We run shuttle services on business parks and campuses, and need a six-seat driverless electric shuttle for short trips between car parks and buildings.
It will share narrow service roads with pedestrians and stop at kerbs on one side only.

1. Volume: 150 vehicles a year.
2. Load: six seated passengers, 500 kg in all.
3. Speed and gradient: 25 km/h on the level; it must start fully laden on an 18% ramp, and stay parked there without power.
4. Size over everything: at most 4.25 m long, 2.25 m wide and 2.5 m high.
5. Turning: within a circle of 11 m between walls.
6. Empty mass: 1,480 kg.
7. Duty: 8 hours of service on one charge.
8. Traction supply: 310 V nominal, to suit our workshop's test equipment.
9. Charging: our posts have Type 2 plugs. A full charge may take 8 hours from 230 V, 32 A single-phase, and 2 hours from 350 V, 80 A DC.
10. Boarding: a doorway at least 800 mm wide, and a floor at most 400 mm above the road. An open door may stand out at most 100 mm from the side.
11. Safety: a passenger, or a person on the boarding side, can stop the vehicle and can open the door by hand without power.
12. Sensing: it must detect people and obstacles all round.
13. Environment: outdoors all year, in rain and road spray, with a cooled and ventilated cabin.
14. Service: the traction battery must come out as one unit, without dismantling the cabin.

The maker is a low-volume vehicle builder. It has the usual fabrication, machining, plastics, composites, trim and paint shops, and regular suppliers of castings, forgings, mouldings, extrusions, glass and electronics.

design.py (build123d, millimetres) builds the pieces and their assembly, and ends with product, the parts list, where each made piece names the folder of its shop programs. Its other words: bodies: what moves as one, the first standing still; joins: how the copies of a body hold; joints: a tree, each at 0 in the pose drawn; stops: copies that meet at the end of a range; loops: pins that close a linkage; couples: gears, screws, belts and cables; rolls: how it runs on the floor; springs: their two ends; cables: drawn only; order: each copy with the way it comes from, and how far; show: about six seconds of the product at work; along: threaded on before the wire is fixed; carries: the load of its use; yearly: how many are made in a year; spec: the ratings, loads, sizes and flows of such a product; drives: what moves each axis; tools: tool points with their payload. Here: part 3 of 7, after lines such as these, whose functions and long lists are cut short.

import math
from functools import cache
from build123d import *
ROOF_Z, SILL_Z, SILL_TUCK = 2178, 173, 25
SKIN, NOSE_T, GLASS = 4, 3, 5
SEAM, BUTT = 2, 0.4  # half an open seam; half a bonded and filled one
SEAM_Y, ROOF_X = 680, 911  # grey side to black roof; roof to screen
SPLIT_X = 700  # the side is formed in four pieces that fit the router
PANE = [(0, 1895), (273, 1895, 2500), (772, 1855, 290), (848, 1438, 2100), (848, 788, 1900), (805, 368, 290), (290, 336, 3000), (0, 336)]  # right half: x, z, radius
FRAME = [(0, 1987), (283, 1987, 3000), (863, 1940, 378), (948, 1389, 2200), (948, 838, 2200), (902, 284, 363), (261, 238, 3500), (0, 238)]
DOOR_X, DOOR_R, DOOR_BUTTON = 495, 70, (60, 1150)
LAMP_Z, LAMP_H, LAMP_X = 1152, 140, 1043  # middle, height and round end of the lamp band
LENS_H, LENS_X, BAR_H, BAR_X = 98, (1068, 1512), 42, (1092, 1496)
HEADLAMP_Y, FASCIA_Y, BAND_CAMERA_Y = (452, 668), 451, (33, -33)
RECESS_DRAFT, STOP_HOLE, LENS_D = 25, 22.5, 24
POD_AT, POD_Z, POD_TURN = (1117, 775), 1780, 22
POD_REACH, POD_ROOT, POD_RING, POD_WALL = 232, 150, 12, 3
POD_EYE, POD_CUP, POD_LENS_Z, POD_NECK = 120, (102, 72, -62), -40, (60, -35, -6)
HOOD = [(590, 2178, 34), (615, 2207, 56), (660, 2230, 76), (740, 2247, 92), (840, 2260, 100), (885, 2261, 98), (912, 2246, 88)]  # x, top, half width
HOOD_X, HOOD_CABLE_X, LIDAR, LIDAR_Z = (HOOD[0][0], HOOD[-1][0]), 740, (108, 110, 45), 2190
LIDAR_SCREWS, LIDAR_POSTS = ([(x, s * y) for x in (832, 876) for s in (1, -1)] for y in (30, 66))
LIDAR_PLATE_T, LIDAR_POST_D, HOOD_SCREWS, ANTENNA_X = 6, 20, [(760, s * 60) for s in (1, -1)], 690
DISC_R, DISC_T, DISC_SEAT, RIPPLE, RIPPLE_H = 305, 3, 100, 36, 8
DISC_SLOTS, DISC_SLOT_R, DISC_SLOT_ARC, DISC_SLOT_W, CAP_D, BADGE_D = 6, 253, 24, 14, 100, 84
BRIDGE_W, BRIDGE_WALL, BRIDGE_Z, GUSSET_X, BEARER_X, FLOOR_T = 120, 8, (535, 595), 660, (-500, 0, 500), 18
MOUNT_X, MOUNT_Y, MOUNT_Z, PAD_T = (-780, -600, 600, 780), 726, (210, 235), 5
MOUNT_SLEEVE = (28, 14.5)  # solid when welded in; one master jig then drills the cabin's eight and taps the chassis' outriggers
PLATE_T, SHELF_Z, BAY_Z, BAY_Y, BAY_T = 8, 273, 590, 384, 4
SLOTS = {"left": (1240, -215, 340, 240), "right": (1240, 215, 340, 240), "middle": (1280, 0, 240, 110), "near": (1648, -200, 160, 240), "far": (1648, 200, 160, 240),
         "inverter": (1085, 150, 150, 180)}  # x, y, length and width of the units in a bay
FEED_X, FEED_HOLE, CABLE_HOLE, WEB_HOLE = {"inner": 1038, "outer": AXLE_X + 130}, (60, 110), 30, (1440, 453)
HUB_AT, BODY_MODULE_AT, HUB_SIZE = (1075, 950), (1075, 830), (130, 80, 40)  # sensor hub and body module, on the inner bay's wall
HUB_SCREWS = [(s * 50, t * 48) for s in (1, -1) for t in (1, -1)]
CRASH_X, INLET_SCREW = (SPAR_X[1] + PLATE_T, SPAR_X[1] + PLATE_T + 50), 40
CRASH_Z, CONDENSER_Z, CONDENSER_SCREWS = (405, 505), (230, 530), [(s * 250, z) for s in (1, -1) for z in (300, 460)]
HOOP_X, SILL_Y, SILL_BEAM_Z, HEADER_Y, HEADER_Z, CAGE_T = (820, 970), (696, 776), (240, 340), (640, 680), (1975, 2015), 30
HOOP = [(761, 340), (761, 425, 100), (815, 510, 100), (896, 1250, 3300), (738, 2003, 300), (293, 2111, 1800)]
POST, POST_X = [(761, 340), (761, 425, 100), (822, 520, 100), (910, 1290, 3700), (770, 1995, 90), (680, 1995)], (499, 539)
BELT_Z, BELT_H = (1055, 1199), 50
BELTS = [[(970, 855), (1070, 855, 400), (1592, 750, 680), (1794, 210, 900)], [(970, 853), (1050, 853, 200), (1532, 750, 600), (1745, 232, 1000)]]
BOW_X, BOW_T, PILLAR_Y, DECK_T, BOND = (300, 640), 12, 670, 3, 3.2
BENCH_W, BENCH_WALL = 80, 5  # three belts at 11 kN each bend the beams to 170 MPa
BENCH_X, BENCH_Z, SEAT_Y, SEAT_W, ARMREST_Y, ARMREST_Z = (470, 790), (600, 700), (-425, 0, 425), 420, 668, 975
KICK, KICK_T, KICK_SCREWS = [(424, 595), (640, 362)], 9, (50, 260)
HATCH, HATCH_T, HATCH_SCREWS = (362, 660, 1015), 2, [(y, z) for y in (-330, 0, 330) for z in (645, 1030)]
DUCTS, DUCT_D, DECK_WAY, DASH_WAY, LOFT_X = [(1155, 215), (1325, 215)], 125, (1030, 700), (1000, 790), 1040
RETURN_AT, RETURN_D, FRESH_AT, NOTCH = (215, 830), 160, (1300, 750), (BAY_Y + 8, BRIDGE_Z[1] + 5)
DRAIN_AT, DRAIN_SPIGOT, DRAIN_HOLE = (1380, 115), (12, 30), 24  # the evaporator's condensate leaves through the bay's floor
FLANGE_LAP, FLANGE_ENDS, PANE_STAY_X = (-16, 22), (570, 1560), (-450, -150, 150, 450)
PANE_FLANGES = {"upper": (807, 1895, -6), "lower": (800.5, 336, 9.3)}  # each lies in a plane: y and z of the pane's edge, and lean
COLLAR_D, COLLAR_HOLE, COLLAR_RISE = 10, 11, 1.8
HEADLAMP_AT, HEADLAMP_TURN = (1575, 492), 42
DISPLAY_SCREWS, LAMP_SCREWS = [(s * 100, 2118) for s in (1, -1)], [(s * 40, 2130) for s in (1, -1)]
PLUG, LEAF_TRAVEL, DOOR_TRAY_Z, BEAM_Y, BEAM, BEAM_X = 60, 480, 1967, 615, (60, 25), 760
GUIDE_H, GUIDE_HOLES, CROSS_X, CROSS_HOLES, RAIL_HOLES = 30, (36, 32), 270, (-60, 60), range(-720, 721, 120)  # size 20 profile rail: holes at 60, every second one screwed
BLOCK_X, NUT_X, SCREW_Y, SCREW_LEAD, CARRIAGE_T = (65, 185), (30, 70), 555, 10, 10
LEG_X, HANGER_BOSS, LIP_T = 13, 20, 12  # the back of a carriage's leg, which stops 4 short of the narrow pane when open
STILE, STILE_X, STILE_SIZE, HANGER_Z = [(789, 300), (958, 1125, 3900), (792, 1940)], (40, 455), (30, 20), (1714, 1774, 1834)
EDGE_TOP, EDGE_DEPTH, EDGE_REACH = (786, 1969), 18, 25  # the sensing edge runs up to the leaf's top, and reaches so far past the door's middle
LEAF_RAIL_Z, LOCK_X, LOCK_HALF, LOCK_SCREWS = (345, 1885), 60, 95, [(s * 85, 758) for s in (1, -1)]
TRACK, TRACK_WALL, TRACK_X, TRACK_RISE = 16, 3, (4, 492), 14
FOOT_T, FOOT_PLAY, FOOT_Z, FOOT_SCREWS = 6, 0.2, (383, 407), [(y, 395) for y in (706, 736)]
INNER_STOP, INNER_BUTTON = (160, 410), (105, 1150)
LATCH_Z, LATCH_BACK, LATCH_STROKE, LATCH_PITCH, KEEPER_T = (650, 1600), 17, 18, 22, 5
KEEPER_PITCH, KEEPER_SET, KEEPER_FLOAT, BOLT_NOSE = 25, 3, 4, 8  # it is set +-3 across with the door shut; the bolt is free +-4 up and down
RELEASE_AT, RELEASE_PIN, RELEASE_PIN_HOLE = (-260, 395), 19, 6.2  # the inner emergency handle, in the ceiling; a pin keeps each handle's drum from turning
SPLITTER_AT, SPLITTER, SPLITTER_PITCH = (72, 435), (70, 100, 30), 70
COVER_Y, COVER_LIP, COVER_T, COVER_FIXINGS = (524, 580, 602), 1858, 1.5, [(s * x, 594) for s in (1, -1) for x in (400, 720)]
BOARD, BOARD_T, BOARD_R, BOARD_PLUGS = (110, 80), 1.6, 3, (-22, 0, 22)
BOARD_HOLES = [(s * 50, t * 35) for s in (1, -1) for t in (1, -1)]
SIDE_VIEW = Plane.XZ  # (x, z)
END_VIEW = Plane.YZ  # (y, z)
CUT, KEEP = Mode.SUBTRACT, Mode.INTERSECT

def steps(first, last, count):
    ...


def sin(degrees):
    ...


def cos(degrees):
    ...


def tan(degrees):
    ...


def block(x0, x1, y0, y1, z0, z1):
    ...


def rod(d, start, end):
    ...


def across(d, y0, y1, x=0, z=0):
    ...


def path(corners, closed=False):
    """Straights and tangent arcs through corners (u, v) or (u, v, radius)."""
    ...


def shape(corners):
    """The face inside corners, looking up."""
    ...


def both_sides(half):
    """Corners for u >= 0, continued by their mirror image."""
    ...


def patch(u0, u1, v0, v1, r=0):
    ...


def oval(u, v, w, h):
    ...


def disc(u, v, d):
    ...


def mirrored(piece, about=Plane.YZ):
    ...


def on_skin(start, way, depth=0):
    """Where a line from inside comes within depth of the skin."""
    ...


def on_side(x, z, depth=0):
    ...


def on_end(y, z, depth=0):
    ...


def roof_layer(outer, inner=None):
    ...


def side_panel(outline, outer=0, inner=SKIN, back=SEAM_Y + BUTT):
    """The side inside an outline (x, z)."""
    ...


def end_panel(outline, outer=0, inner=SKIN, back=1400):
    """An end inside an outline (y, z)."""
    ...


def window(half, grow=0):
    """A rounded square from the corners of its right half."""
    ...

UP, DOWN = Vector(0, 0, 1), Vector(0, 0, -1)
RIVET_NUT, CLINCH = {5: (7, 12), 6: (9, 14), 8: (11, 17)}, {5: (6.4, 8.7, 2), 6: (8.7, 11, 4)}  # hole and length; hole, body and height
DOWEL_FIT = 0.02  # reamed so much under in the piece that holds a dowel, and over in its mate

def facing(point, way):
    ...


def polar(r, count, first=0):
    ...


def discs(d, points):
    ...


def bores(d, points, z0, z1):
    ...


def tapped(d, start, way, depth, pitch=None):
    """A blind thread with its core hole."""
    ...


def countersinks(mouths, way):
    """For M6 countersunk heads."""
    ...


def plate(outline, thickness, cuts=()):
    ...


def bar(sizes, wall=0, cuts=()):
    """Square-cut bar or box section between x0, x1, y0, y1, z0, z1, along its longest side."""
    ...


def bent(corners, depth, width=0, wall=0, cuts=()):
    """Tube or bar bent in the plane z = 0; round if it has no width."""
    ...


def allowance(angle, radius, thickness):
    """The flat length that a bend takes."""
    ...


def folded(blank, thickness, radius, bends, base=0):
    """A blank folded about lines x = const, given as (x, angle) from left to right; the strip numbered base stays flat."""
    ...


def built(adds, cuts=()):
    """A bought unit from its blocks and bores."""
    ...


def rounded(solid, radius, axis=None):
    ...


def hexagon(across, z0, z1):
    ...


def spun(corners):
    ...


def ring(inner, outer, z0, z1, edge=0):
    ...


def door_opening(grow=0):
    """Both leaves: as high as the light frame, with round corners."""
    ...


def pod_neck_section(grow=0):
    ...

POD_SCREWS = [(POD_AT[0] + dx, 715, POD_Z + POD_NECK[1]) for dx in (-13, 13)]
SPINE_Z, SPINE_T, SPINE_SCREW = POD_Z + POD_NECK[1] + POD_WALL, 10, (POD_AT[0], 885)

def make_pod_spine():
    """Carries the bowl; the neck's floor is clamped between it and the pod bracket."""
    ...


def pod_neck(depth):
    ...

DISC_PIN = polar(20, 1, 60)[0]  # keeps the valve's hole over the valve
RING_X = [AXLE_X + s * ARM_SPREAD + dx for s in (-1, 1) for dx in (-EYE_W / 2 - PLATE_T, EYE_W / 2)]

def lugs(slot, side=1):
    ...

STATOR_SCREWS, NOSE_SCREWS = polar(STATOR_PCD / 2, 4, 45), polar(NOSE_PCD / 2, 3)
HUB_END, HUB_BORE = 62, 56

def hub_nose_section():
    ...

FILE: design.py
def make_hub_nose():
    with BuildPart() as part:
        revolve(SIDE_VIEW * shape(hub_nose_section()), Axis.Z)
        add([*bores(5.5, NOSE_SCREWS, HUB_END, HUB_END + 6), *bores(8 - DOWEL_FIT, [DISC_PIN], DISC_SEAT - 17, DISC_SEAT)], mode=CUT)
    return part.part


CAP_Z = DISC_SEAT + DISC_T + 2
CAP_FACE, CAP_PINS = CAP_Z + 7, polar(25, 2)  # holes for a pin spanner under the badge


def wheel_cap_section():
    r = CAP_D / 2
    return [(0, DISC_SEAT - 24), (7, DISC_SEAT - 24), (8, DISC_SEAT - 23), (8, DISC_SEAT), (12, DISC_SEAT), (12, CAP_Z), (r, CAP_Z), (r, CAP_Z + 3), (r - 5, CAP_FACE), (0, CAP_FACE)]  # M16 stem; its shoulder seats on the hub nose


def make_wheel_cap():
    with BuildPart() as part:
        revolve(SIDE_VIEW * shape(wheel_cap_section()), Axis.Z)
        add(bores(6.5, CAP_PINS, CAP_Z, CAP_FACE), mode=CUT)
    return part.part


def make_cap_badge():
    return built([spun([(0, CAP_FACE), (BADGE_D / 2, CAP_FACE), (BADGE_D / 2 - 2, CAP_FACE + 1.5), (0, CAP_FACE + 2)])])


def make_cap_washer():
    return built([ring(25, 60, CAP_Z - 2.4, CAP_Z + 0.1)])


# ---------------------------------------------------------------- cabin cage: MIG-welded aluminium
def whole(half):
    """A belt from its half on +y."""
    return [*half, *((c[0], -c[1], *c[2:]) for c in reversed(half))]


def make_sill():
    return bar((-HOOP_X[1], HOOP_X[1], *SILL_Y, *SILL_BEAM_Z), 4, [*bores(MOUNT_SLEEVE[0] + 0.1, [(x, MOUNT_Y) for x in MOUNT_X], *SILL_BEAM_Z), *bores(RIVET_NUT[5][0], LOCK_SCREWS, SILL_BEAM_Z[1] - 4, SILL_BEAM_Z[1])])


def make_sill_sleeve():
    return plate(disc(0, 0, MOUNT_SLEEVE[0]) - disc(0, 0, MOUNT_SLEEVE[1]), SILL_BEAM_Z[1] - MOUNT_Z[1])


def make_threshold():
    return bar((LOCK_HALF + 1, POST_X[0] - 2, *SILL_Y, SILL_BEAM_Z[1], SILL_BEAM_Z[1] + FLOOR_T), 4)


def make_hoop():
    return bent(both_sides(HOOP), CAGE_T, HOOP_X[1] - HOOP_X[0], 3)


def make_header():
    return bar((-HOOP_X[0], HOOP_X[0], *HEADER_Y, *HEADER_Z), 3)


def post_holes():
    """For each latch's bolt and its two screws: diameter and place."""
    return [(d, tuple((latch_place(z) * Pos(0, 0, v)).position)[1:]) for z in LATCH_Z for d, v in ((10.5, 0), (5.5, LATCH_PITCH), (5.5, -LATCH_PITCH))]


def make_door_post():
    return bent(POST, CAGE_T, POST_X[1] - POST_X[0], 3, [hole for d, place in post_holes() for hole in bores(d, [place], -30, 30)])


def make_lower_belt():
    return bent(whole(BELTS[0]), CAGE_T, BELT_H, 3)


def make_upper_belt():
    return bent(whole(BELTS[1]), CAGE_T, BELT_H, 3)


def deck_outline(belt):
    return shape(whole([(HOOP_X[1] + 2, belt[0][1]), *belt[1:]]))


HEADLAMPS = [Pos(HEADLAMP_AT[0], s * HEADLAMP_AT[1], BELT_Z[0]) * Rot(0, 0, s * HEADLAMP_TURN) for s in (1, -1)]
HEADLAMP_SCREWS = [(lamp * Pos(0, y)).position for lamp in HEADLAMPS for y in (-97, 97)]
DECK_WAYS, DASH_WAYS = ([(x, y), (x, -y)] for x, y in (DECK_WAY, DASH_WAY))


def make_deck():
    lamps = [*discs(CLINCH[5][0], [(p.X, p.Y) for p in HEADLAMP_SCREWS]), *(Pos(0, 0, -BELT_Z[0]) * lamp * patch(-31, 45, -86, 86, 6) for lamp in HEADLAMPS)]
    return plate(deck_outline(BELTS[0]) - lamps - oval(LOFT_X, 0, *FEED_HOLE) - discs(CABLE_HOLE, DECK_WAYS) - discs(DUCT_D, DUCTS), DECK_T)


def make_dash():
    return plate(deck_outline(BELTS[1]) - discs(CABLE_HOLE, DASH_WAYS) - discs(DUCT_D, DUCTS), DECK_T)


DASH_TOP, CLIMATE_H = BELT_Z[1] + BELT_H + DECK_T, 330


def duct(d, length):
    """Under z = 0, with a louvred head that is three quarters open."""
    r = d / 2 - 3
    louvres = [block(-w, w, y - 5, y + 5, 0, 3) for y in range(-13 * int((r - 6) // 13), int(r - 5), 13) for w in [round(math.sqrt(r**2 - (abs(y) + 5) ** 2)) - 1]]
    return built([ring(2 * r, d + 0.6, -length, 0), rod(d + 16, (0, 0, 0), (0, 0, 3))], louvres)


def make_air_duct():
    """At the front the two blow the climate unit's 500 m3/h up the screen, at 9 m/s; at the rear they are the cabin's exhaust."""
    return duct(DUCT_D, DASH_TOP - BAY_Z - BAY_T - CLIMATE_H)


def make_fresh_air_duct():
    """From the front wheel arch, above the tyre's spray: 150 of the climate unit's 500 m3/h, at 5 m/s. As much leaves by the rear ducts."""
    return duct(DUCT_D, BAY_Y - SLOTS["right"][1] - SLOTS["right"][3] / 2)


def make_return_duct():
    """Low behind the seats: at the front the climate unit's return, at the rear an exhaust."""
    return duct(RETURN_D, SLOTS["right"][0] - SLOTS["right"][2] / 2 - HOOP_X[1] + HATCH_T)


def make_bulkhead():
    x, notch = HOOP_X[1] + 2, NOTCH[0]
    edge = [(round(on_side(x, z, 12).Y), z) for z in (245, 450, 650, 850, BELT_Z[0] - DECK_T)]
    inside = BELTS[1][0][1] - CAGE_T / 2 - 1
    outline = shape(both_sides([NOTCH, (notch, edge[0][1]), *edge, (inside, edge[-1][1]), (inside, BELT_Z[1] + BELT_H)]))
    return plate(outline - hatch_outline() - discs(CLINCH[5][0], HATCH_SCREWS), HATCH_T)


def hatch_outline(grow=0):
    return patch(-HATCH[0] - grow, HATCH[0] + grow, HATCH[1] - grow, HATCH[2] + grow, 20)


def make_hatch():
    """Behind the seats; the inner bay's units come out through it."""
    return plate(hatch_outline(27) - discs(5.5, HATCH_SCREWS) - disc(*RETURN_AT, RETURN_D), HATCH_T)


LINER = [(HOOP_X[1] + 2, 600), (HOOP_X[1] + 2, 680), (1284, BELT_Z[0] - DECK_T), (1360, BELT_Z[0] - DECK_T)]


def liner_blank(side=1):
    """Laid flat from the bottom of the flange on the bulkhead."""
    t, points = 1.5, [Vector(*p) for p in LINER]
    angles = [(b - a).get_angle(c - b) for a, b, c in zip(points, points[1:], points[2:])]
    saved = [0, *(2 * t * tan(a / 2) - allowance(a, t, t) / 2 for a in angles), 0]
    marks = [0]
    for k in range(3):
        marks.append(marks[-1] + (points[k + 1] - points[k]).length - saved[k] - saved[k + 1])
    reach = [round(on_side(p.X, p.Y, 45).Y) for p in points]
    edge = [(u + du, side * y) for u, y in zip(marks, reach) for du in ((-5, 5) if 0 < u < marks[-1] else (0,))]
    return shape([(0, side * (BAY_Y + 10)), *edge, (marks[-1], side * (BAY_Y + 10))]), t, t, list(zip(marks[1:3], angles))


def make_arch_liner_a():
    return folded(*liner_blank(-1))


def make_arch_liner_b():
    return folded(*liner_blank())


def bow_line(x, depth):
    """The skin over the headers, seen from the end."""
    reach = math.degrees(math.atan2(on_side(x, HEADER_Z[1], 12).Y, HEADER_Z[1] - 1300))
    points = [on_skin((x, 0, 1300), (0, sin(a), cos(a)), depth) for a in steps(-reach, reach, 25)]
    return [(p.Y, p.Z) for p in points]


def bow(x, holes, tray=False):
    top, seat = bow_line(x, 12), HEADER_Z[1]
    right = [(HEADER_Y[0], seat), (HEADER_Y[0], HEADER_Z[0]), (330, HEADER_Z[0], 10), (240, 2100, 60)] if tray else [(HEADER_Y[0], seat), (480, 2085, 300), (240, 2100, 900)]
    under = path([top[-1], *right, (-240, 2100, 900), (-480, 2085, 300), (-HEADER_Y[0], seat), top[0]])
    return plate(Face(Wire([Edge.make_spline([Vector(*p) for p in top]), *under.edges()])) - discs(6.6, holes) - discs(22, [(s * 200, 2128) for s in (1, -1)]), BOW_T)


def make_inner_bow():
    return bow(BOW_X[0], LAMP_SCREWS, tray=True)


def make_outer_bow():
    return bow(BOW_X[1], DISPLAY_SCREWS)


def pillar_line(y, depth, short=0):
    """The skin from the dash to the hoop, seen from the side."""
    return [on_skin((HOOP_X[1], y, BELT_Z[1] + BELT_H + DECK_T), (cos(a), 0, sin(a)), depth) for a in steps(short, 90 - short, 19)]


def make_pillar():
    outer = [Vector(p.X, p.Z) for p in pillar_line(PILLAR_Y, 10)]
    centre = Vector(outer[-1].X, outer[0].Y)
    inner = [p - (p - centre).normalized() * 60 for p in outer]
    return plate(Face(Wire([Edge.make_spline(outer), Edge.make_line(outer[-1], inner[-1]), Edge.make_spline(inner), Edge.make_line(inner[0], outer[0])])), BOW_T)


BRACKET_Z = POD_Z + POD_NECK[1] - PLATE_T


def make_pod_bracket():
    x, tip = HOOP_X[1], round(on_end(PILLAR_Y, POD_Z + POD_NECK[1], 16).X)
    outline = shape([(x, 778), (POD_AT[0] - 35, 690, 20), (tip - 70, 690, 10), (tip - 50, PILLAR_Y), (tip, PILLAR_Y), (POD_AT[0] + 40, 740, 40), (x, 806)])
    return plate(outline - discs(6.6, [p[:2] for p in POD_SCREWS]), PLATE_T)


def flange_place(name):
    """On the outer face of a pane flange: y runs up its plane, z inward."""
    y, z, lean = PANE_FLANGES[name]
    return Pos(0, y, z) * Rot(90 - lean, 0, 0)


def pane_flange(name, z0, z1):
    """Backs the side pane's bead from hoop to hoop."""
    band = (window(PANE, FLANGE_LAP[1]) - window(PANE, FLANGE_LAP[0])) & patch(-HOOP_X[0], HOOP_X[0], z0, z1)
    return plate((Pos(0, -PANE_FLANGES[name][1]) * band).face(), PLATE_T)


def make_upper_pane_flange():
    return pane_flange("upper", FLANGE_ENDS[1], ROOF_Z)

def make_lower_pane_flange():
    return pane_flange("lower", 0, FLANGE_ENDS[0])


def behind_flange(name, v):
    return tuple((flange_place(name) * Pos(0, v, PLATE_T)).position)[1:]


def make_upper_pane_stay():
    y, (low, high) = HEADER_Y[1], HEADER_Z
    return plate(shape([(y, low), behind_flange("upper", -30), behind_flange("upper", 12), (y + 20, high - 10, 20), (y, high - 10)]), PLATE_T)


def make_lower_pane_stay():
    y, top = SILL_Y[1], SILL_BEAM_Z[1]
    return plate(shape([(y, top - 50), behind_flange("lower", -20), behind_flange("lower", 14), (y, top + 10)]), PLATE_T)


# ---------------------------------------------------------------- adhesive beads between cage and skins
# A framing jig, set on the cage's eight mounts, is loaded with all panels and panes before a bead is gunned, and holds them by suction cups until the beads have cured.
# Each pane is set straight after its bead, and the last panel within the adhesive's open time.
def bead(sections):
    return built([Solid.make_loft([Wire.make_polygon(section) for section in sections])])


def tube_stations(corners, count, first=0.004):
    """Points just inside a bent tube's outer wall, each with the way out."""
    line = path(corners)
    turn = 1 if (line @ 0).cross(line % 0).Z > 0 else -1
    return [(line @ t + way * (CAGE_T / 2 - 1), way) for t in steps(first, 1 - first, count) for way in [(line % t).cross(UP) * turn]]


def make_hoop_bead():
    def section(p, way):
        feet = [Vector(x, p.X, p.Y) for x in (890, HOOP_X[1] - 0.2)]
        way = Vector(0, way.X, way.Y if p.Y > 900 else 0)
        return [*feet, *(on_skin(f, way, BOND) for f in feet[::-1])]

    return bead([section(*s) for s in tube_stations(both_sides(HOOP), 91, 0.001)])


def belt_bead(belt, feet, lips):
    return bead([[*(Vector(p.X, p.Y, z) for z in feet), *(on_skin((p.X, p.Y, z), way, BOND) for z in lips[::-1])] for p, way in tube_stations(whole(belt), 41, 0.008)])


def make_lower_belt_bead():
    return belt_bead(BELTS[0], (BELT_Z[0] + 4, BELT_Z[0] + BELT_H - 2), (BELT_Z[0] + 4, LAMP_Z - LENS_H / 2 + 9))


def make_upper_belt_bead():
    return belt_bead(BELTS[1], (BELT_Z[1] + 2, BELT_Z[1] + BELT_H - 1), (LAMP_Z + LENS_H / 2 - 9, DASH_TOP))


def bow_bead(x):
    inner, outer = ([Vector(*p) for p in bow_line(x, depth)] for depth in (12.8, BOND))
    return plate(Face(Wire([Edge.make_spline(outer), Edge.make_line(outer[-1], inner[-1]), Edge.make_spline(inner), Edge.make_line(inner[0], outer[0])])), BOW_T)


def make_inner_bow_bead():
    return bow_bead(BOW_X[0])


def make_outer_bow_bead():
    return bow_bead(BOW_X[1])


@cache
def make_pillar_bead_a():
    """It runs from the belt's bead to the hoop's."""
    edge, wide, narrow = (pillar_line(y, depth, 0.01) for y, depth in ((PILLAR_Y, 10.6), (SEAM_Y + 20, BOND), (PILLAR_Y - BOW_T, BOND)))
    return bead(list(zip([p - Vector(0, BOW_T, 0) for p in edge], edge, wide, narrow)))


def make_pillar_bead_b():
    return mirrored(make_pillar_bead_a(), Plane.XZ)


def make_sill_bead():
    z0, z1, y = SILL_BEAM_Z[0] - 22, SILL_BEAM_Z[0] + 0.8, SILL_Y[1] - 20
    return bead([[Vector(x, y, z0), Vector(x, y, z1), Vector(x, SILL_Y[1], z1), on_side(x, z1 - 4, BOND), on_side(x, z0, BOND)] for x in steps(-940, 940, 13)])


def make_frame_bead():
    return side_panel(window(PANE, 18) - window(PANE), BOND, 19.5)


def make_pane_bead():
    return side_panel(window(PANE) - window(PANE, -18), BOND, 19.5)


def seam_bead(x0, x1):
    """Backs the butt seams above the glass."""
    legs = [patch(s * SPLIT_X - 10, s * SPLIT_X + 10, 1880, 2200) - window(FRAME) for s in (1, -1)]
    seams = (window(FRAME, 10) - window(FRAME, -10)) + legs
    return side_panel(seams & patch(x0, x1, 1780, 2200), BOND, 8)


def make_seam_bead():
    return seam_bead(-HOOP_X[0], HOOP_X[0])


@cache
def make_seam_bead_rear():
    return seam_bead(POST_X[1] + 2, HOOP_X[0])


def make_seam_bead_front():
    return mirrored(make_seam_bead_rear())


@cache
def make_lens_bead_a():
    """Backs the seams at both ends of a corner lens, between the belts' beads."""
    (y0, y1), half = HEADLAMP_Y, LENS_H / 2 - 9.2
    return end_panel(patch(y0 - 10, SEAM_Y + 10, LAMP_Z - half, LAMP_Z + half) - patch(y0 + 4, y1 - 4, LAMP_Z - half + 4, LAMP_Z + half - 4, 4), BOND, 8)


def make_lens_bead_b():
    return mirrored(make_lens_bead_a(), Plane.XZ)


@cache
def make_narrow_bead_rear():
    return side_panel((window(PANE, 18) & patch(POST_X[0] + 2, 1000, 0, ROOF_Z)) - (window(PANE, -18) & patch(POST_X[1] - 2, 1000, 0, ROOF_Z)), BOND, 19.5)


def make_narrow_bead_front():
    return mirrored(make_narrow_bead_rear())


@cache
def make_leaf_bead_rear():
    x0, x1 = STILE_X[0] + 2, STILE_X[1] + STILE_SIZE[0] - 2
    return side_panel(patch(x0, x1, 305, 1925, 12) - patch(x0 + 26, x1 - 26, 375, 1850, 12), BOND, 13)


def make_leaf_bead_front():
    return mirrored(make_leaf_bead_rear())


def make_roof_seam():
    with BuildPart() as part:
        add(block(SEAM - ROOF_X, ROOF_X - SEAM, SEAM_Y - 2 * SEAM - 0.4, SEAM_Y + BUTT + 0.4, 1950, 2200))
        add(roof_layer(0.6, 3.6), mode=KEEP)
    return part.part


POD_WAY = (POD_AT[0], POD_Z - 14)


@cache
def make_pod_seal_a():
    """Fills the skin's hole round the pod's neck, spine and cable."""
    neck, spine = pod_neck(0) - pod_neck(POD_WALL), Pos(0, 0, SPINE_Z) * make_pod_spine()
    return built([side_panel(pod_neck_section(3.4) - disc(*POD_WAY, 6), 0.4, SKIN)], [neck, spine])


def make_pod_seal_b():
    return mirrored(make_pod_seal_a())


def make_hood_gasket():
    """Formed on the roof, where it seals the posts, screws and cables."""
    half = [(x, w + 4) for x, top, w in HOOD[1:-1]]
    with BuildPart() as part:
        extrude(Plane.XY.offset(2100) * (shape(whole([(HOOD_X[0] + 2, HOOD[0][2]), *half, (ROOF_X - 5, HOOD[-1][2] + 6)])) - disc(HOOD_CABLE_X, 0, 12) - discs(LIDAR_POST_D - 0.6, LIDAR_POSTS) - discs(4.8, HOOD_SCREWS)), amount=100, dir=UP)
        add(roof_layer(-2.8, 0.7), mode=KEEP)
    return part.part


# ---------------------------------------------------------------- benches
def make_bench_side():
    back = HOOP_X[1] - 5
    outline = shape([(KICK[1][0], SILL_BEAM_Z[1]), (back, SILL_BEAM_Z[1]), (back, 400, 20), (BENCH_X[1] + BENCH_W / 2 + 6, BENCH_Z[1] + 6, 6), (KICK[0][0], BENCH_Z[1] + 6, 6), *KICK])
    top, down = Vector(*KICK[0], PLATE_T / 2), (Vector(*KICK[1]) - Vector(*KICK[0])).normalized()
    return plate(outline - disc(720, 540, 110), PLATE_T, [c for v in KICK_SCREWS for c in tapped(4, top + down * v, UP.cross(down), 9)])


def make_bench_beam():
    """The seat screws go in through the bottom wall and clamp the top one."""
    (low, high), seats = BENCH_Z, [(0, y + s * 150) for y in SEAT_Y for s in (1, -1)]
    return bar((-BENCH_W / 2, BENCH_W / 2, -SILL_Y[0], SILL_Y[0], low, high), BENCH_WALL, [*bores(9, seats, high - BENCH_WALL, high), *bores(15, seats, low, low + BENCH_WALL)])


ARMREST = [(BENCH_X[0], BENCH_Z[1]), (BENCH_X[0], ARMREST_Z, 90), (BENCH_X[1], ARMREST_Z, 90), (BENCH_X[1], BENCH_Z[1])]


def make_armrest():
    return bent(ARMREST, 30, wall=3)


KICK_HOLES = [(s * (SILL_Y[0] + PLATE_T / 2), v) for s in (1, -1) for v in KICK_SCREWS]


def kick_outline():
    return patch(-SILL_Y[0] - 19, SILL_Y[0] + 19, 2, math.dist(*KICK) - 4, 4)


def make_kick_panel():
    return plate(kick_outline() - discs(4.5, KICK_HOLES), KICK_T)


def make_seat():
    z = BENCH_Z[1]
    side = shape([(420, z, 10), (860, z, 30), (945, 1480, 20), (880, 1505, 30), (835, 1330, 200), (765, 860, 60), (750, z + 105, 20), (350, z + 128, 40), (350, z + 55, 20)])
    with BuildPart() as part:
        extrude(SIDE_VIEW * side, amount=SEAT_W / 2, both=True)
        extrude(END_VIEW * shape(both_sides([(SEAT_W / 2, z - 10), (SEAT_W / 2, 1280, 200), (120, 1510, 60)])), amount=1000, dir=(1, 0, 0), mode=KEEP)
        add(bores(8, [(x, s * 150) for x in BENCH_X for s in (1, -1)], z, z + 20), mode=CUT)
    return part.part


# ---------------------------------------------------------------- plug door: the beam steps out, then a twin ball screw parts the leaves
# The leaves hang from the beam. When shut, two spring bolts hold each outer edge and a magnet their feet; when open, a sliding arm does, where such doors have a swinging one
BEAM_TOP = DOOR_TRAY_Z - GUIDE_H
BEAM_Z, BEAM_BACK = BEAM_TOP - BEAM[1], BEAM_Y - BEAM[0] / 2
CARRIAGE_Z = BEAM_Z - GUIDE_H
SCREW_Z, PUSH_Z, SCREW_END = CARRIAGE_Z + 20, BEAM_Z + BEAM[1] / 2, NUT_X[1] + LEAF_TRAVEL
BLOCK_HOLES = [(s * GUIDE_HOLES[0] / 2, t * GUIDE_HOLES[1] / 2) for s in (1, -1) for t in (1, -1)]
BEAM_SCREWS = [(s * CROSS_X + v, BEAM_Y + u) for s in (1, -1) for u, v in BLOCK_HOLES]
CARRIAGE_SCREWS = [*((x + u, BEAM_Y + v) for x in BLOCK_X for u, v in BLOCK_HOLES), *((sum(NUT_X) / 2, SCREW_Y + s * 14) for s in (1, -1))]
SUPPORT_SCREWS = [*(s * (SCREW_END + dx) for s in (1, -1) for dx in (7, 23)), SCREW_END + 50, SCREW_END + 90]
ACTUATOR_SCREWS = [(s * 33, y) for s in (1, -1) for y in (365, 495)]
SPLITTER_SCREWS = [(0, s * SPLITTER_PITCH / 2) for s in (1, -1)]


def make_door_tray():
    outline = patch(-BOW_X[0] - 20, BOW_X[0] + 20, 330, BEAM_Y + 120, 10)
    screws = [*discs(5, [(s * CROSS_X, BEAM_Y + y) for s in (1, -1) for y in CROSS_HOLES]), *discs(6, ACTUATOR_SCREWS), *(Pos(SPLITTER_AT) * hole for hole in discs(5.5, SPLITTER_SCREWS))]
    ways = [*discs(STOP_HOLE, [INNER_STOP, RELEASE_AT]), disc(RELEASE_AT[0], RELEASE_AT[1] + RELEASE_PIN, RELEASE_PIN_HOLE), disc(-INNER_STOP[0], INNER_STOP[1], CABLE_HOLE)]
    return plate(outline - screws - ways, PLATE_T)


def guide_rail(first, last, screws):
    """Hangs under z = 0."""
    holes = range(screws[0], screws[-1] + 1, 60)
    waist = [block(first, last, s * 7, s * 10, -12, -8) for s in (1, -1)]
    return built([block(first, last, -10, 10, -17.5, 0)], [*waist, *bores(6, [(x, 0) for x in holes], -18, 0), *bores(9.5, [(x, 0) for x in holes], -18, -9)])


def make_cross_rail():
    return guide_rail(-80, 120, CROSS_HOLES)


def make_door_rail():
    return guide_rail(10 - BEAM_X, BEAM_X - 10, RAIL_HOLES)


def make_guide_block():
    slot = [block(-40, 40, -10.05, 10.05, *z) for z in ((-17.55, -11.95), (-8.05, 0))]
    return built([block(-38.5, 38.5, -22, 22, -GUIDE_H, -4.6)], [*slot, block(-40, 40, -7.05, 7.05, -17, 0), *bores(5, BLOCK_HOLES, -GUIDE_H, 8 - GUIDE_H)])


def make_door_beam():
    cuts = [*bores(5.5, BEAM_SCREWS, BEAM_Z, BEAM_TOP), *bores(5, [(x, BEAM_Y) for x in RAIL_HOLES], BEAM_Z, BEAM_TOP), *tapped(10, (0, BEAM_BACK, PUSH_Z), (0, 1, 0), 19)]
    cuts += [c for p in COVER_FIXINGS for c in tapped(5, (*p, BEAM_TOP), DOWN, 11)]
    return bar((-BEAM_X, BEAM_X, BEAM_BACK, BEAM_BACK + BEAM[0], BEAM_Z, BEAM_TOP), cuts=[*cuts, *(c for x in SUPPORT_SCREWS for c in tapped(5, (x, BEAM_BACK, PUSH_Z), (0, 1, 0), 13))])


COVER_H = BEAM_TOP + COVER_T - COVER_LIP


def drive_cover_blank():
    """A channel round screw, nuts and motor, laid flat about its web: x up, y along the beam."""
    t, zone = COVER_T, allowance(90, COVER_T, COVER_T)
    fold = COVER_H / 2 - 2 * t + zone / 2
    flat = lambda y: fold + zone / 2 + y - COVER_Y[0] - 2 * t
    reach, rod_hole = flat(COVER_Y[2]), disc(PUSH_Z - COVER_LIP - COVER_H / 2, 0, 17)
    notches = [patch(flat(BEAM_Y - 43), reach + 10, s * CROSS_X - 26, s * CROSS_X + 26, 4) for s in (1, -1)]
    return patch(-flat(COVER_Y[1]), reach, -BEAM_X, BEAM_X, 6) - notches - rod_hole - discs(5.5, [(flat(y), x) for x, y in COVER_FIXINGS]), t, t, [(-fold, 90), (fold, 90)], 1


def make_drive_cover():
    return folded(*drive_cover_blank())


def make_plug_actuator():
    case = [rounded(block(-22, 22, 345, 515, PUSH_Z - 22, DOOR_TRAY_Z - 1), 8, Axis.Y), block(-42, 42, 350, 510, DOOR_TRAY_Z - 5, DOOR_TRAY_Z)]
    return built(case, [across(16.1, 400, 520, z=PUSH_Z), across(26.1, 400, 415 + PLUG, z=PUSH_Z), *bores(6.6, ACTUATOR_SCREWS, DOOR_TRAY_Z - 5, DOOR_TRAY_Z)])


def make_plug_rod():
    return built([across(26, 400, 415, z=PUSH_Z), across(16, 415, BEAM_BACK, z=PUSH_Z), across(10, BEAM_BACK, BEAM_BACK + 16, z=PUSH_Z)])


def along_screw(d, x0, x1):
    return rod(d, (x0, SCREW_Y, SCREW_Z), (x1, SCREW_Y, SCREW_Z))


def shaft_flat(height):
    return block(SCREW_END + 42, SCREW_END + 100, SCREW_Y - 7, SCREW_Y + 7, SCREW_Z + height, SCREW_Z + 7)


def make_door_screw():
    return built([along_screw(16, -SCREW_END, SCREW_END), along_screw(24, -NUT_X[0], NUT_X[0]), along_screw(12, -SCREW_END - 30, SCREW_END + 95)], [shaft_flat(5)])


def make_door_nut():
    half = (NUT_X[1] - NUT_X[0]) / 2
    return built([block(-half, half, SCREW_Y - 20, SCREW_Y + 20, CARRIAGE_Z, SCREW_Z + 18)], [along_screw(16.1, -half, half), *bores(5, [(0, SCREW_Y + s * 14) for s in (1, -1)], CARRIAGE_Z, CARRIAGE_Z + 9)])


def make_screw_support():
    return built([block(-15, 15, BEAM_BACK - 50, BEAM_BACK, CARRIAGE_Z + 4, BEAM_TOP - 2)], [along_screw(12.05, -15, 15), *(across(5.5, BEAM_BACK - 50, BEAM_BACK, x, PUSH_Z) for x in (-8, 8))])


def make_door_motor():
    x0, x1 = SCREW_END + 40, SCREW_END + 100
    case = [block(x0, x1, BEAM_BACK - 50, BEAM_BACK, CARRIAGE_Z + 3, BEAM_TOP - 2), rod(44, (x1, SCREW_Y + 4, PUSH_Z - 12), (x1 + 100, SCREW_Y + 4, PUSH_Z - 12))]
    return built(case, [along_screw(13, x0, x1 - 3), along_screw(22.1, x0 + 5, x1 - 10), *(across(5.5, BEAM_BACK - 50, BEAM_BACK, x, PUSH_Z) for x in SUPPORT_SCREWS[-2:])])


def make_door_motor_hub():
    return built([along_screw(22, SCREW_END + 45.05, SCREW_END + 89.95)], [along_screw(12.02, SCREW_END, SCREW_END + 100) - shaft_flat(5.01)])


def on_stile(z):
    """Point and direction of the stile's centre line at a height."""
    line, low, high = path(STILE), 0, 1
    for _ in range(30):
        low, high = ((low + high) / 2, high) if (line @ ((low + high) / 2)).Y < z else (low, (low + high) / 2)
    return line @ low, line % low


def behind_stile(z, back, side=1):
    """x runs away from the doorway, z up the stile."""
    point, way = on_stile(z)
    return Location(Plane((0, *tuple(point + UP.cross(way) * back)[:2]), x_dir=(side, 0, 0), z_dir=(0, way.X, way.Y)))


HANGER_BACK = (STILE_SIZE[1] + HANGER_BOSS) / 2
HANGER_SCREWS = [tuple(behind_stile(z, HANGER_BACK).position)[1:] for z in HANGER_Z]


def keeper_holes():
    """For the keepers' rivet nuts, through both walls, so that one stile serves both leaves."""
    return [tuple((latch_place(z) * Pos(0, LATCH_BACK, s * KEEPER_PITCH)).position)[1:] for z in LATCH_Z for s in (1, -1)]


def make_stile():
    return bent(STILE, STILE_SIZE[1], STILE_SIZE[0], 3, bores(RIVET_NUT[5][0], keeper_holes(), -STILE_SIZE[0], STILE_SIZE[0]))


def make_meeting_stile():
    return bent(STILE, STILE_SIZE[1], STILE_SIZE[0])


def make_hanger_boss():
    """Welded behind the meeting stile, so that the carriage leaves the sensing edge whole."""
    half = HANGER_BOSS / 2
    return bar((LEG_X, STILE_X[0] + STILE_SIZE[0], -half, half, -half, half), cuts=tapped(6, (LEG_X, 0, 0), (1, 0, 0), 18))


def make_leaf_rail():
    return bar((STILE_X[0] + STILE_SIZE[0], STILE_X[1], -STILE_SIZE[1] / 2, STILE_SIZE[1] / 2, -25, 25), 3)


def behind_leaf(z, gap):
    """A point (y, z) behind the leaf's lower rail."""
    point, way = on_stile(LEAF_RAIL_Z[0])
    return point.X + ((z - point.Y) * way.X - STILE_SIZE[1] / 2 - gap) / way.Y, z


def latch_place(z, side=1):
    """On a bolt's axis."""
    return behind_stile(z, LATCH_BACK, side)


KEEPER_X = STILE_X[1] + STILE_SIZE[0]
BOLT_COLLAR = (POST_X[1] + 34, POST_X[1] + 46)


def make_latch_keeper():
    """Screwed to the stile's edge through two slots."""
    front, high = LATCH_BACK + STILE_SIZE[1] / 2 + 1, KEEPER_PITCH + 10
    slots = [oval(0, 0, 10.5, 10.5 + 2 * KEEPER_FLOAT), *(oval(LATCH_BACK, s * KEEPER_PITCH, 5.5 + 2 * KEEPER_SET, 5.5) for s in (1, -1))]
    return plate(shape([(front, -high, 4), (front, high, 4), (5, high, 6), (-12, 14, 8), (-12, -14, 8), (5, -high, 6)]) - slots, KEEPER_T)


def along_bolt(d, x0, x1, v=0):
    return rod(d, (x0, 0, v), (x1, 0, v))


def make_door_latch():
    x = POST_X[1]
    holes = [along_bolt(10.1, x, BOLT_COLLAR[0]), along_bolt(16.1, BOLT_COLLAR[0], BOLT_COLLAR[1] + LATCH_STROKE), *(along_bolt(5, x, x + 14, s * LATCH_PITCH) for s in (1, -1))]
    return built([rounded(block(x, x + 80, -14, 14, -30, 30), 5, Axis.X)], holes)


def make_latch_bolt():
    """Its nose gathers the keeper from 3 off."""
    nose = Solid.make_cone(2, 5, BOLT_NOSE, Plane((KEEPER_X - BOLT_NOSE, 0, 0), z_dir=(1, 0, 0)))
    return built([nose, along_bolt(10, KEEPER_X, BOLT_COLLAR[0]), along_bolt(16, *BOLT_COLLAR)])


DRUM_DEPTH = 46


def make_release_handle():
    """A quarter turn by hand pulls its Bowden cable, and opens both channels of the stop loop, which cuts the foot lock and the door's drives."""
    return built([spun([(0, -36), (11, -36), (11, 3), (15, 3), (15, 6), (29, 6), (29, 12, 3), (0, 12)]), rounded(block(-7, 7, -27, 27, 8, 29), 4)])


def make_release_drum():
    """Behind the panel, drawn on the handle's stem by its ring nut: cable drum and switch."""
    case = spun([(11, 0), (14.5, 0), (14.5, -1), (25, -1), (25, -DRUM_DEPTH, 4), (0, -DRUM_DEPTH), (0, -36), (11, -36)])
    return built([case, *bores(RELEASE_PIN_HOLE - 0.4, [(0, -RELEASE_PIN)], -1, 3.2)])


SPLITTER_PORTS = [facing((x, -SPLITTER[1] / 2, z), (0, -1, 0)) for x, z in (*((x, 22) for x in (-24, 24)), *((x, 8) for x in range(-24, 25, 12)))]


def make_release_splitter():
    """Either of the two upper cables draws one bar, and this the five lower ones: to the four latches and to the plug actuator's hand release."""
    w, l, h = SPLITTER
    return built([rounded(block(-w / 2, w / 2, -l / 2, l / 2, 0, h), 4, Axis.Z), *(port * rod(9, (0, 0, 0), (0, 0, 12)) for port in SPLITTER_PORTS)], bores(5, SPLITTER_SCREWS, 0, 10))


def make_lock_plate():
    low, high = SILL_BEAM_Z[1], SILL_BEAM_Z[1] + FLOOR_T
    return built([Solid.extrude(Pos(0, 0, -25) * shape([behind_leaf(low, 0), behind_leaf(high, 0), behind_leaf(high, 8), behind_leaf(low, 8)]), UP * 50)])


def make_foot_lock():
    """Flush with the floor; it holds the feet of the shut leaves."""
    low, high, half = SILL_BEAM_Z[1], SILL_BEAM_Z[1] + FLOOR_T, LOCK_HALF
    case = Solid.extrude(Pos(0, 0, -half) * shape([(SILL_Y[0], low), behind_leaf(low, 8.02), behind_leaf(high, 8.02), (SILL_Y[0], high)]), UP * 2 * half)
    return built([case], [across(d, z, high, y, x) for x, y in LOCK_SCREWS for d, z in ((5.5, low), (10, high - 6))])


FOOT_FACE, TRACK_GAP = POST_X[0] - PLATE_T, 0.15
FOOT_X, FINGER_Z = FOOT_FACE - FOOT_PLAY - FOOT_T, 368


def make_foot_track():
    return bar((*TRACK_X, -TRACK / 2, TRACK / 2, 0, TRACK), cuts=[block(*TRACK_X, TRACK_WALL - TRACK / 2, TRACK / 2 - TRACK_WALL, TRACK_WALL, TRACK)])


def make_foot_bracket():
    low, high, back, front = SILL_BEAM_Z[1] + FLOOR_T, FOOT_Z[1], SILL_Y[0], FOOT_SCREWS[1][0] + 9
    return plate(shape([(back, low), (front, low), (front, high), (back, high, 8)]) - discs(6, FOOT_SCREWS), PLATE_T)


def make_foot_arm():
    """Its finger runs in the leaf's track; the leaf draws it out until the end of its slot meets a collar."""
    (near, z), (far, _), (low, high) = *FOOT_SCREWS, FOOT_Z
    outer, inner, tail = TRACK_GAP + TRACK_WALL + FOOT_PLAY, TRACK_GAP + TRACK - TRACK_WALL - FOOT_PLAY, near - PLUG - 14
    outline = [(tail, low, 10), (*behind_leaf(low, inner), 2), (*behind_leaf(FINGER_Z, inner), 2), (*behind_leaf(FINGER_Z, outer), 2), (*behind_leaf(high, outer), 6), (tail, high, 10)]
    width = COLLAR_D + FOOT_PLAY
    return plate(shape(outline) - oval((near - PLUG + far) / 2, z, far - near + PLUG + width, width), FOOT_T)


LEG_Y, LEG_Z = (COVER_Y[1] + 8, BEAM_Y + 95), (HANGER_SCREWS[0][1] - 14, HANGER_SCREWS[-1][1] + 13)
LEG = [(LEG_Y[0], HANGER_Z[1] + 20, 20), (HANGER_SCREWS[0][0] - 30, LEG_Z[0], 20), (HANGER_SCREWS[0][0] + 12, LEG_Z[0], 4), (HANGER_SCREWS[-1][0] + 7, LEG_Z[1], 4)]  # y, z, radius


def carriage_blank(side=1):
    """Laid flat, x from the far end of the plate that the guide blocks carry."""
    t, radius = CARRIAGE_T, 2 * CARRIAGE_T
    zone, end = allowance(90, radius, t), BLOCK_X[1] + 40
    fold = end - LEG_X - radius + zone / 2
    drop = lambda z: fold + zone / 2 + CARRIAGE_Z - t - radius - z
    near, (inner, far) = SCREW_Y - 22, LEG_Y
    tab = end - LEG_X - radius - 3  # under the nut; the leg passes outside the cover's lip
    outline = [(0, BEAM_Y - 30, 6), (end - NUT_X[1] - 10, near, 20), (tab, near, 4), (tab, inner, 0), *((drop(z), y, r) for y, z, r in LEG), (drop(LEG_Z[1]), far), (end - NUT_X[1], far, 20), (0, BEAM_Y + 30, 6)]
    holes = [*discs(5.5, [(end - x, side * y) for x, y in CARRIAGE_SCREWS]), *discs(6.6, [(drop(z), side * y) for y, z in HANGER_SCREWS])]
    return shape([(c[0], side * c[1], *c[2:]) for c in outline]) - holes, t, radius, [(fold, -90)]


def carriage(side):
    face, base = BLOCK_X[1] + 40 - LEG_X + CARRIAGE_T, CARRIAGE_Z - CARRIAGE_T
    with BuildPart() as part:
        add(folded(*carriage_blank(side)))
        add(countersinks([(face, side * y, z - base) for y, z in HANGER_SCREWS], (-1, 0, 0)), mode=CUT)
    return part.part


def make_carriage_front():
    return carriage(1)


def make_carriage_rear():
    return carriage(-1)


def safety_edge(side):
    """The two hollow fins lie one behind the other, so that each leads its glass by 29 while the panes close to a narrow seam."""
    line, half, foot = path([*STILE[:2], EDGE_TOP]), EDGE_DEPTH / 2, STILE_X[0] + 0.4
    section = [(-half, foot), (half, foot), (half, EDGE_REACH), (-0.2, EDGE_REACH), (-0.2, -EDGE_REACH - 0.4, 4), (-half, -EDGE_REACH - 0.4, 4)]
    with BuildPart() as part:
        with BuildSketch(Plane(line @ 0, x_dir=UP.cross(line % 0), z_dir=line % 0)):
            add(shape([(side * u, side * v, *r) for u, v, *r in section]))
        sweep(path=line)
    return part.part


def make_safety_edge():
    return safety_edge(1)


def make_safety_edge_b():
    return safety_edge(-1)


def safety_lip(stretch, top):
    """On the rim of the rear carriage's leg. It leads the steel by 28, and the front carriage's leg runs in under it."""
    rim = shape([*LEG, (LEG_Y[0], top)]).outer_wire()
    band = lambda gap: (Face(rim.offset_2d(LIP_T)) - Face(rim.offset_2d(gap))) & stretch
    with BuildPart() as part:
        extrude(Plane.XY.offset(-EDGE_REACH) * band(2), amount=EDGE_REACH + LEG_X, dir=UP)
        extrude(Plane.XY.offset(LEG_X - CARRIAGE_T) * band(-0.3), amount=CARRIAGE_T, dir=UP)
    return part.part


def make_lower_safety_lip():
    (y0, _), *_, (y1, z1) = HANGER_SCREWS
    return safety_lip(shape([(0, 0), (y0 + 6, 0), (y0 + 6, LEG_Z[0] + 2), (y1, z1), (LEG_Y[0] + 10, COVER_LIP - 6), (0, COVER_LIP - 6)]), CARRIAGE_Z)


def make_upper_safety_lip():
    return safety_lip(patch(LEG_Y[1] + 2, HANGER_SCREWS[-1][0], LEG_Z[1] - 2, ROOF_Z), LEG_Z[1])


@cache
def make_leaf_seal_rear():
    """The black line round the leaf; shut, it is squeezed 20%."""
    side = (Face(door_opening(SEAM).face().outer_wire().offset_2d(1.4)) + patch(-1, DOOR_X - DOOR_R / 3 + 1.4, 0, ROOF_Z)) & patch(-1, 1000, 0, ROOF_Z)
    return side_panel((side & window(FRAME, BUTT + 1.1)) - (door_opening(-2 * SEAM - 0.4) & patch(2 * SEAM + 0.4, DOOR_X, 0, ROOF_Z)), 0.5, 4.5)


def make_leaf_seal_front():
    return mirrored(make_leaf_seal_rear())


def make_door_button():
    return built([spun([(0, -0.3), (15, -0.3), (15, 4, 2), (11, 4), (10, 3), (0, 3)])])


# ---------------------------------------------------------------- bought electrics
def sockets(slot):
    """A unit's plugs, z outward: toward the cabin in the inner bay, toward the aisle in the outer one."""
    x, y, length, width = SLOTS[slot]
    side = -math.copysign(1, y)
    return [facing((s * 22, side * width / 2, 32), (0, side, 0)) if slot in ("near", "far") else facing((-length / 2, s * 22, 32), (-1, 0, 0)) for s in (1, -1)]


def unit(slot, height, fins=0):
    """A sealed case on a flange with four holes."""
    x, y, length, width = SLOTS[slot]
    l, w = length / 2, width / 2
    case = [rounded(block(-l, l, -w - 16, w + 16, 0, 4), 6, Axis.Z), rounded(block(-l, l, -w, w, 4, height), 10, Axis.Z), *(place * rod(26, (0, 0, 0), (0, 0, 12)) for place in sockets(slot))]
    ribs = [block(12 - l, l - 12, v - 1.5, v + 1.5, height, height + 16) for v in (steps(14 - w, w - 14, fins) if fins else ())]
    return built([*case, *ribs], bores(6.6, [(u - x, v - y) for u, v in lugs(slot)], 0, 4))


def make_inverter():
    return built([unit("inverter", 80, 9), *(Pos(0, 0, 32) * place * rod(16, (0, 0, 0), (0, 0, 12)) for place in sockets("inverter"))])  # above: resolver and CAN


def make_charger():
    return built([unit("left", 120, 16), *(ring(44, 120, 136, 161).moved(Pos(x, 0)) for x in (-75, 75))])


def make_computer():
    return unit("left", 95, 16)


def make_converter():
    return unit("right", 85, 12)


def make_climate_unit():
    (x, y, length, width), z = SLOTS["right"], RETURN_AT[1] - BAY_Z - BAY_T
    intake = rod(RETURN_D - 6, (-length / 2, RETURN_AT[0] - y, z), (20 - length / 2, RETURN_AT[0] - y, z))
    fresh = across(DUCT_D - 6, width / 2, width / 2 - 20, FRESH_AT[0] - x, FRESH_AT[1] - BAY_Z - BAY_T)
    (d, reach), drain = DRAIN_SPIGOT, [(DRAIN_AT[0] - x, DRAIN_AT[1] - y)]
    return built([unit("right", CLIMATE_H), *bores(d, drain, -reach, 0)], [intake, fresh, *bores(d - 3, drain, -reach, 10), *bores(DUCT_D - 6, [(u - x, v - y) for u, v in DUCTS], CLIMATE_H - 12, CLIMATE_H)])


HUB_PORTS, GLANDS, GLAND_H, JUNCTION_H = [(u, v) for v in (-24, 0, 24) for u in range(-54, 55, 18)], [(u, v) for u in range(99, -100, -22) for v in (-33, -11, 11, 33)], 10, 110


def make_sensor_hub():
    l, w, h = HUB_SIZE
    case = [rounded(block(-l / 2, l / 2, -w / 2 - 16, w / 2 + 16, 0, 4), 6, Axis.Z), rounded(block(-l / 2, l / 2, -w / 2, w / 2, 4, h), 6, Axis.Z), *bores(12, HUB_PORTS, h, h + GLAND_H)]
    return built(case, bores(6.6, HUB_SCREWS, 0, 4))


def make_body_module():
    return make_sensor_hub()  # the same case


def make_junction_box():
    return built([unit("middle", JUNCTION_H), *bores(16, GLANDS, JUNCTION_H, JUNCTION_H + GLAND_H)])


def make_standby_battery():
    return unit("far", 190)


def make_brake_unit():
    return unit("near", 160)


def make_navigation_unit():
    return unit("far", 60, 8)


def make_condenser():
    """Before a pivot plate's window, with open air on both faces."""
    x, (low, high) = RING_X[2], CONDENSER_Z
    fans = [rod(220, (x - 30, y, (low + high) / 2), (x - 70, y, (low + high) / 2)) for y in (-125, 125)]
    return built([block(x - 30, x, -260, 260, low, high), *fans], [rod(6.6, (x, y, z), (x - 30, y, z)) for y, z in CONDENSER_SCREWS])


def make_charge_inlet():
    return built([rod(56, (0, 0, -36), (0, 0, 0)), rod(66, (0, 0, 0), (0, 0, 20)), Solid.extrude(oval(0, 0, 98, 70), UP * 5)], bores(5.5, [(s * INLET_SCREW, 0) for s in (1, -1)], 0, 5))  # Type 2, under its cap


def make_controller_board():
    return plate(patch(-BOARD[0] / 2, BOARD[0] / 2, -BOARD[1] / 2, BOARD[1] / 2, BOARD_R) - discs(3.2, BOARD_HOLES) - discs(3, [(4.7 - BOARD[0] / 2, y) for y in BOARD_PLUGS]), BOARD_T)


CASE_LUGS = [(x - SLOTS["near"][0], y - SLOTS["near"][1]) for x, y in lugs("near")]
CASE_ROOM, CASE_WALL, CASE_RIM, BASE_T, STANDOFF = (46, 90, 42), 3, (19, 6, 6), 8, 8  # the room: half width, half length, height; the rim: width, thickness and corner radius
CASE_SCREW_OUT, SOCKET_PITCH = 13, 31
CASE_SCREWS = [*((s * (CASE_ROOM[0] + CASE_SCREW_OUT), y) for s in (1, -1) for y in steps(-CASE_ROOM[1] - CASE_SCREW_OUT, CASE_ROOM[1] + CASE_SCREW_OUT, 4)),
               *((s * SOCKET_PITCH / 2, t * (CASE_ROOM[1] + CASE_SCREW_OUT)) for s in (1, -1) for t in (1, -1))]
CASE_SOCKETS = [facing((x, CASE_ROOM[1] + CASE_WALL, 25), (0, 1, 0)) for x in (-SOCKET_PITCH, 0, SOCKET_PITCH)]

BOARD_PLACE = Pos(0, -28, BASE_T) * Rot(0, 0, -90)  # its plugs face the case's sockets
CORD, CORD_AT, CORD_GROOVE = 3, 6, (4, 2.2)  # the seal is squeezed 27%


def case_outline(grow=0, radius=None):
    w, l, _ = CASE_ROOM
    return patch(-w - grow, w + grow, -l - grow, l + grow, radius or 4 + grow)


def make_controller_base():
    """The holes inside the seal are blind."""
    l, w = SLOTS["near"][2] / 2, SLOTS["near"][3] / 2 + 18
    posts = [c for x, y in BOARD_HOLES for c in tapped(3, (BOARD_PLACE * Pos(x, y)).position, DOWN, 4.5)]
    return plate(patch(-l, l, -w, w, 4) - discs(6.6, CASE_LUGS) - discs(4, CASE_SCREWS), BASE_T, posts)


def make_controller_cover():
    (wide, deep), height = CORD_GROOVE, CASE_ROOM[2]
    with BuildPart() as part:
        extrude(case_outline(CASE_WALL), amount=height + CASE_WALL)
        fillet(part.edges().group_by(Axis.Z)[-1], CASE_WALL)
        extrude(case_outline(CASE_RIM[0], CASE_RIM[2]) - discs(4.5, CASE_SCREWS), amount=CASE_RIM[1], dir=UP)
        extrude(case_outline(), amount=height, mode=CUT)
        extrude(case_outline(CORD_AT + wide / 2) - case_outline(CORD_AT - wide / 2), amount=deep, dir=UP, mode=CUT)
        with Locations(*CASE_SOCKETS):
            Cylinder(8.2, 4 * CASE_WALL, mode=CUT)
    return part.part


def make_case_seal():
    line = case_outline(CORD_AT).outer_wire()
    with BuildPart() as part:
        with BuildSketch(Plane(line @ 0, z_dir=line % 0)):
            Circle(CORD / 2)
        sweep(path=line)
    return part.part


def make_case_socket():
    return built([rod(22, (0, 0, 0), (0, 0, 16)), rod(16, (0, 0, 0), (0, 0, -10))])


def make_case_nut():
    return built([hexagon(19, 0, 4)], bores(16, [(0, 0)], 0, 4))


def make_standoff():
    return built([hexagon(5.5, 0, STANDOFF), rod(3, (0, 0, 0), (0, 0, -3.5))], [rod(3, (0, 0, 2), (0, 0, STANDOFF))])


def make_display():
    x, (y, z) = BOW_X[1] - BOW_T / 2, DISPLAY_SCREWS[0]
    return built([rounded(block(x - 28, x, -190, 190, z - 215, z + 12), 10, Axis.X)], [block(x - 28, x - 27, -178, 178, z - 203, z), *(rod(6, (x, s * y, z), (x - 16, s * y, z)) for s in (1, -1))])


def make_cabin_lamp():
    x, z = BOW_X[0] - BOW_T / 2, LAMP_SCREWS[0][1]
    return built([rounded(block(-x, x, -70, 70, z - 16, z + 16), 12, Axis.X)], [rod(6, (s * x, y, z), (s * (x - 16), y, z)) for s in (1, -1) for y, _ in LAMP_SCREWS])
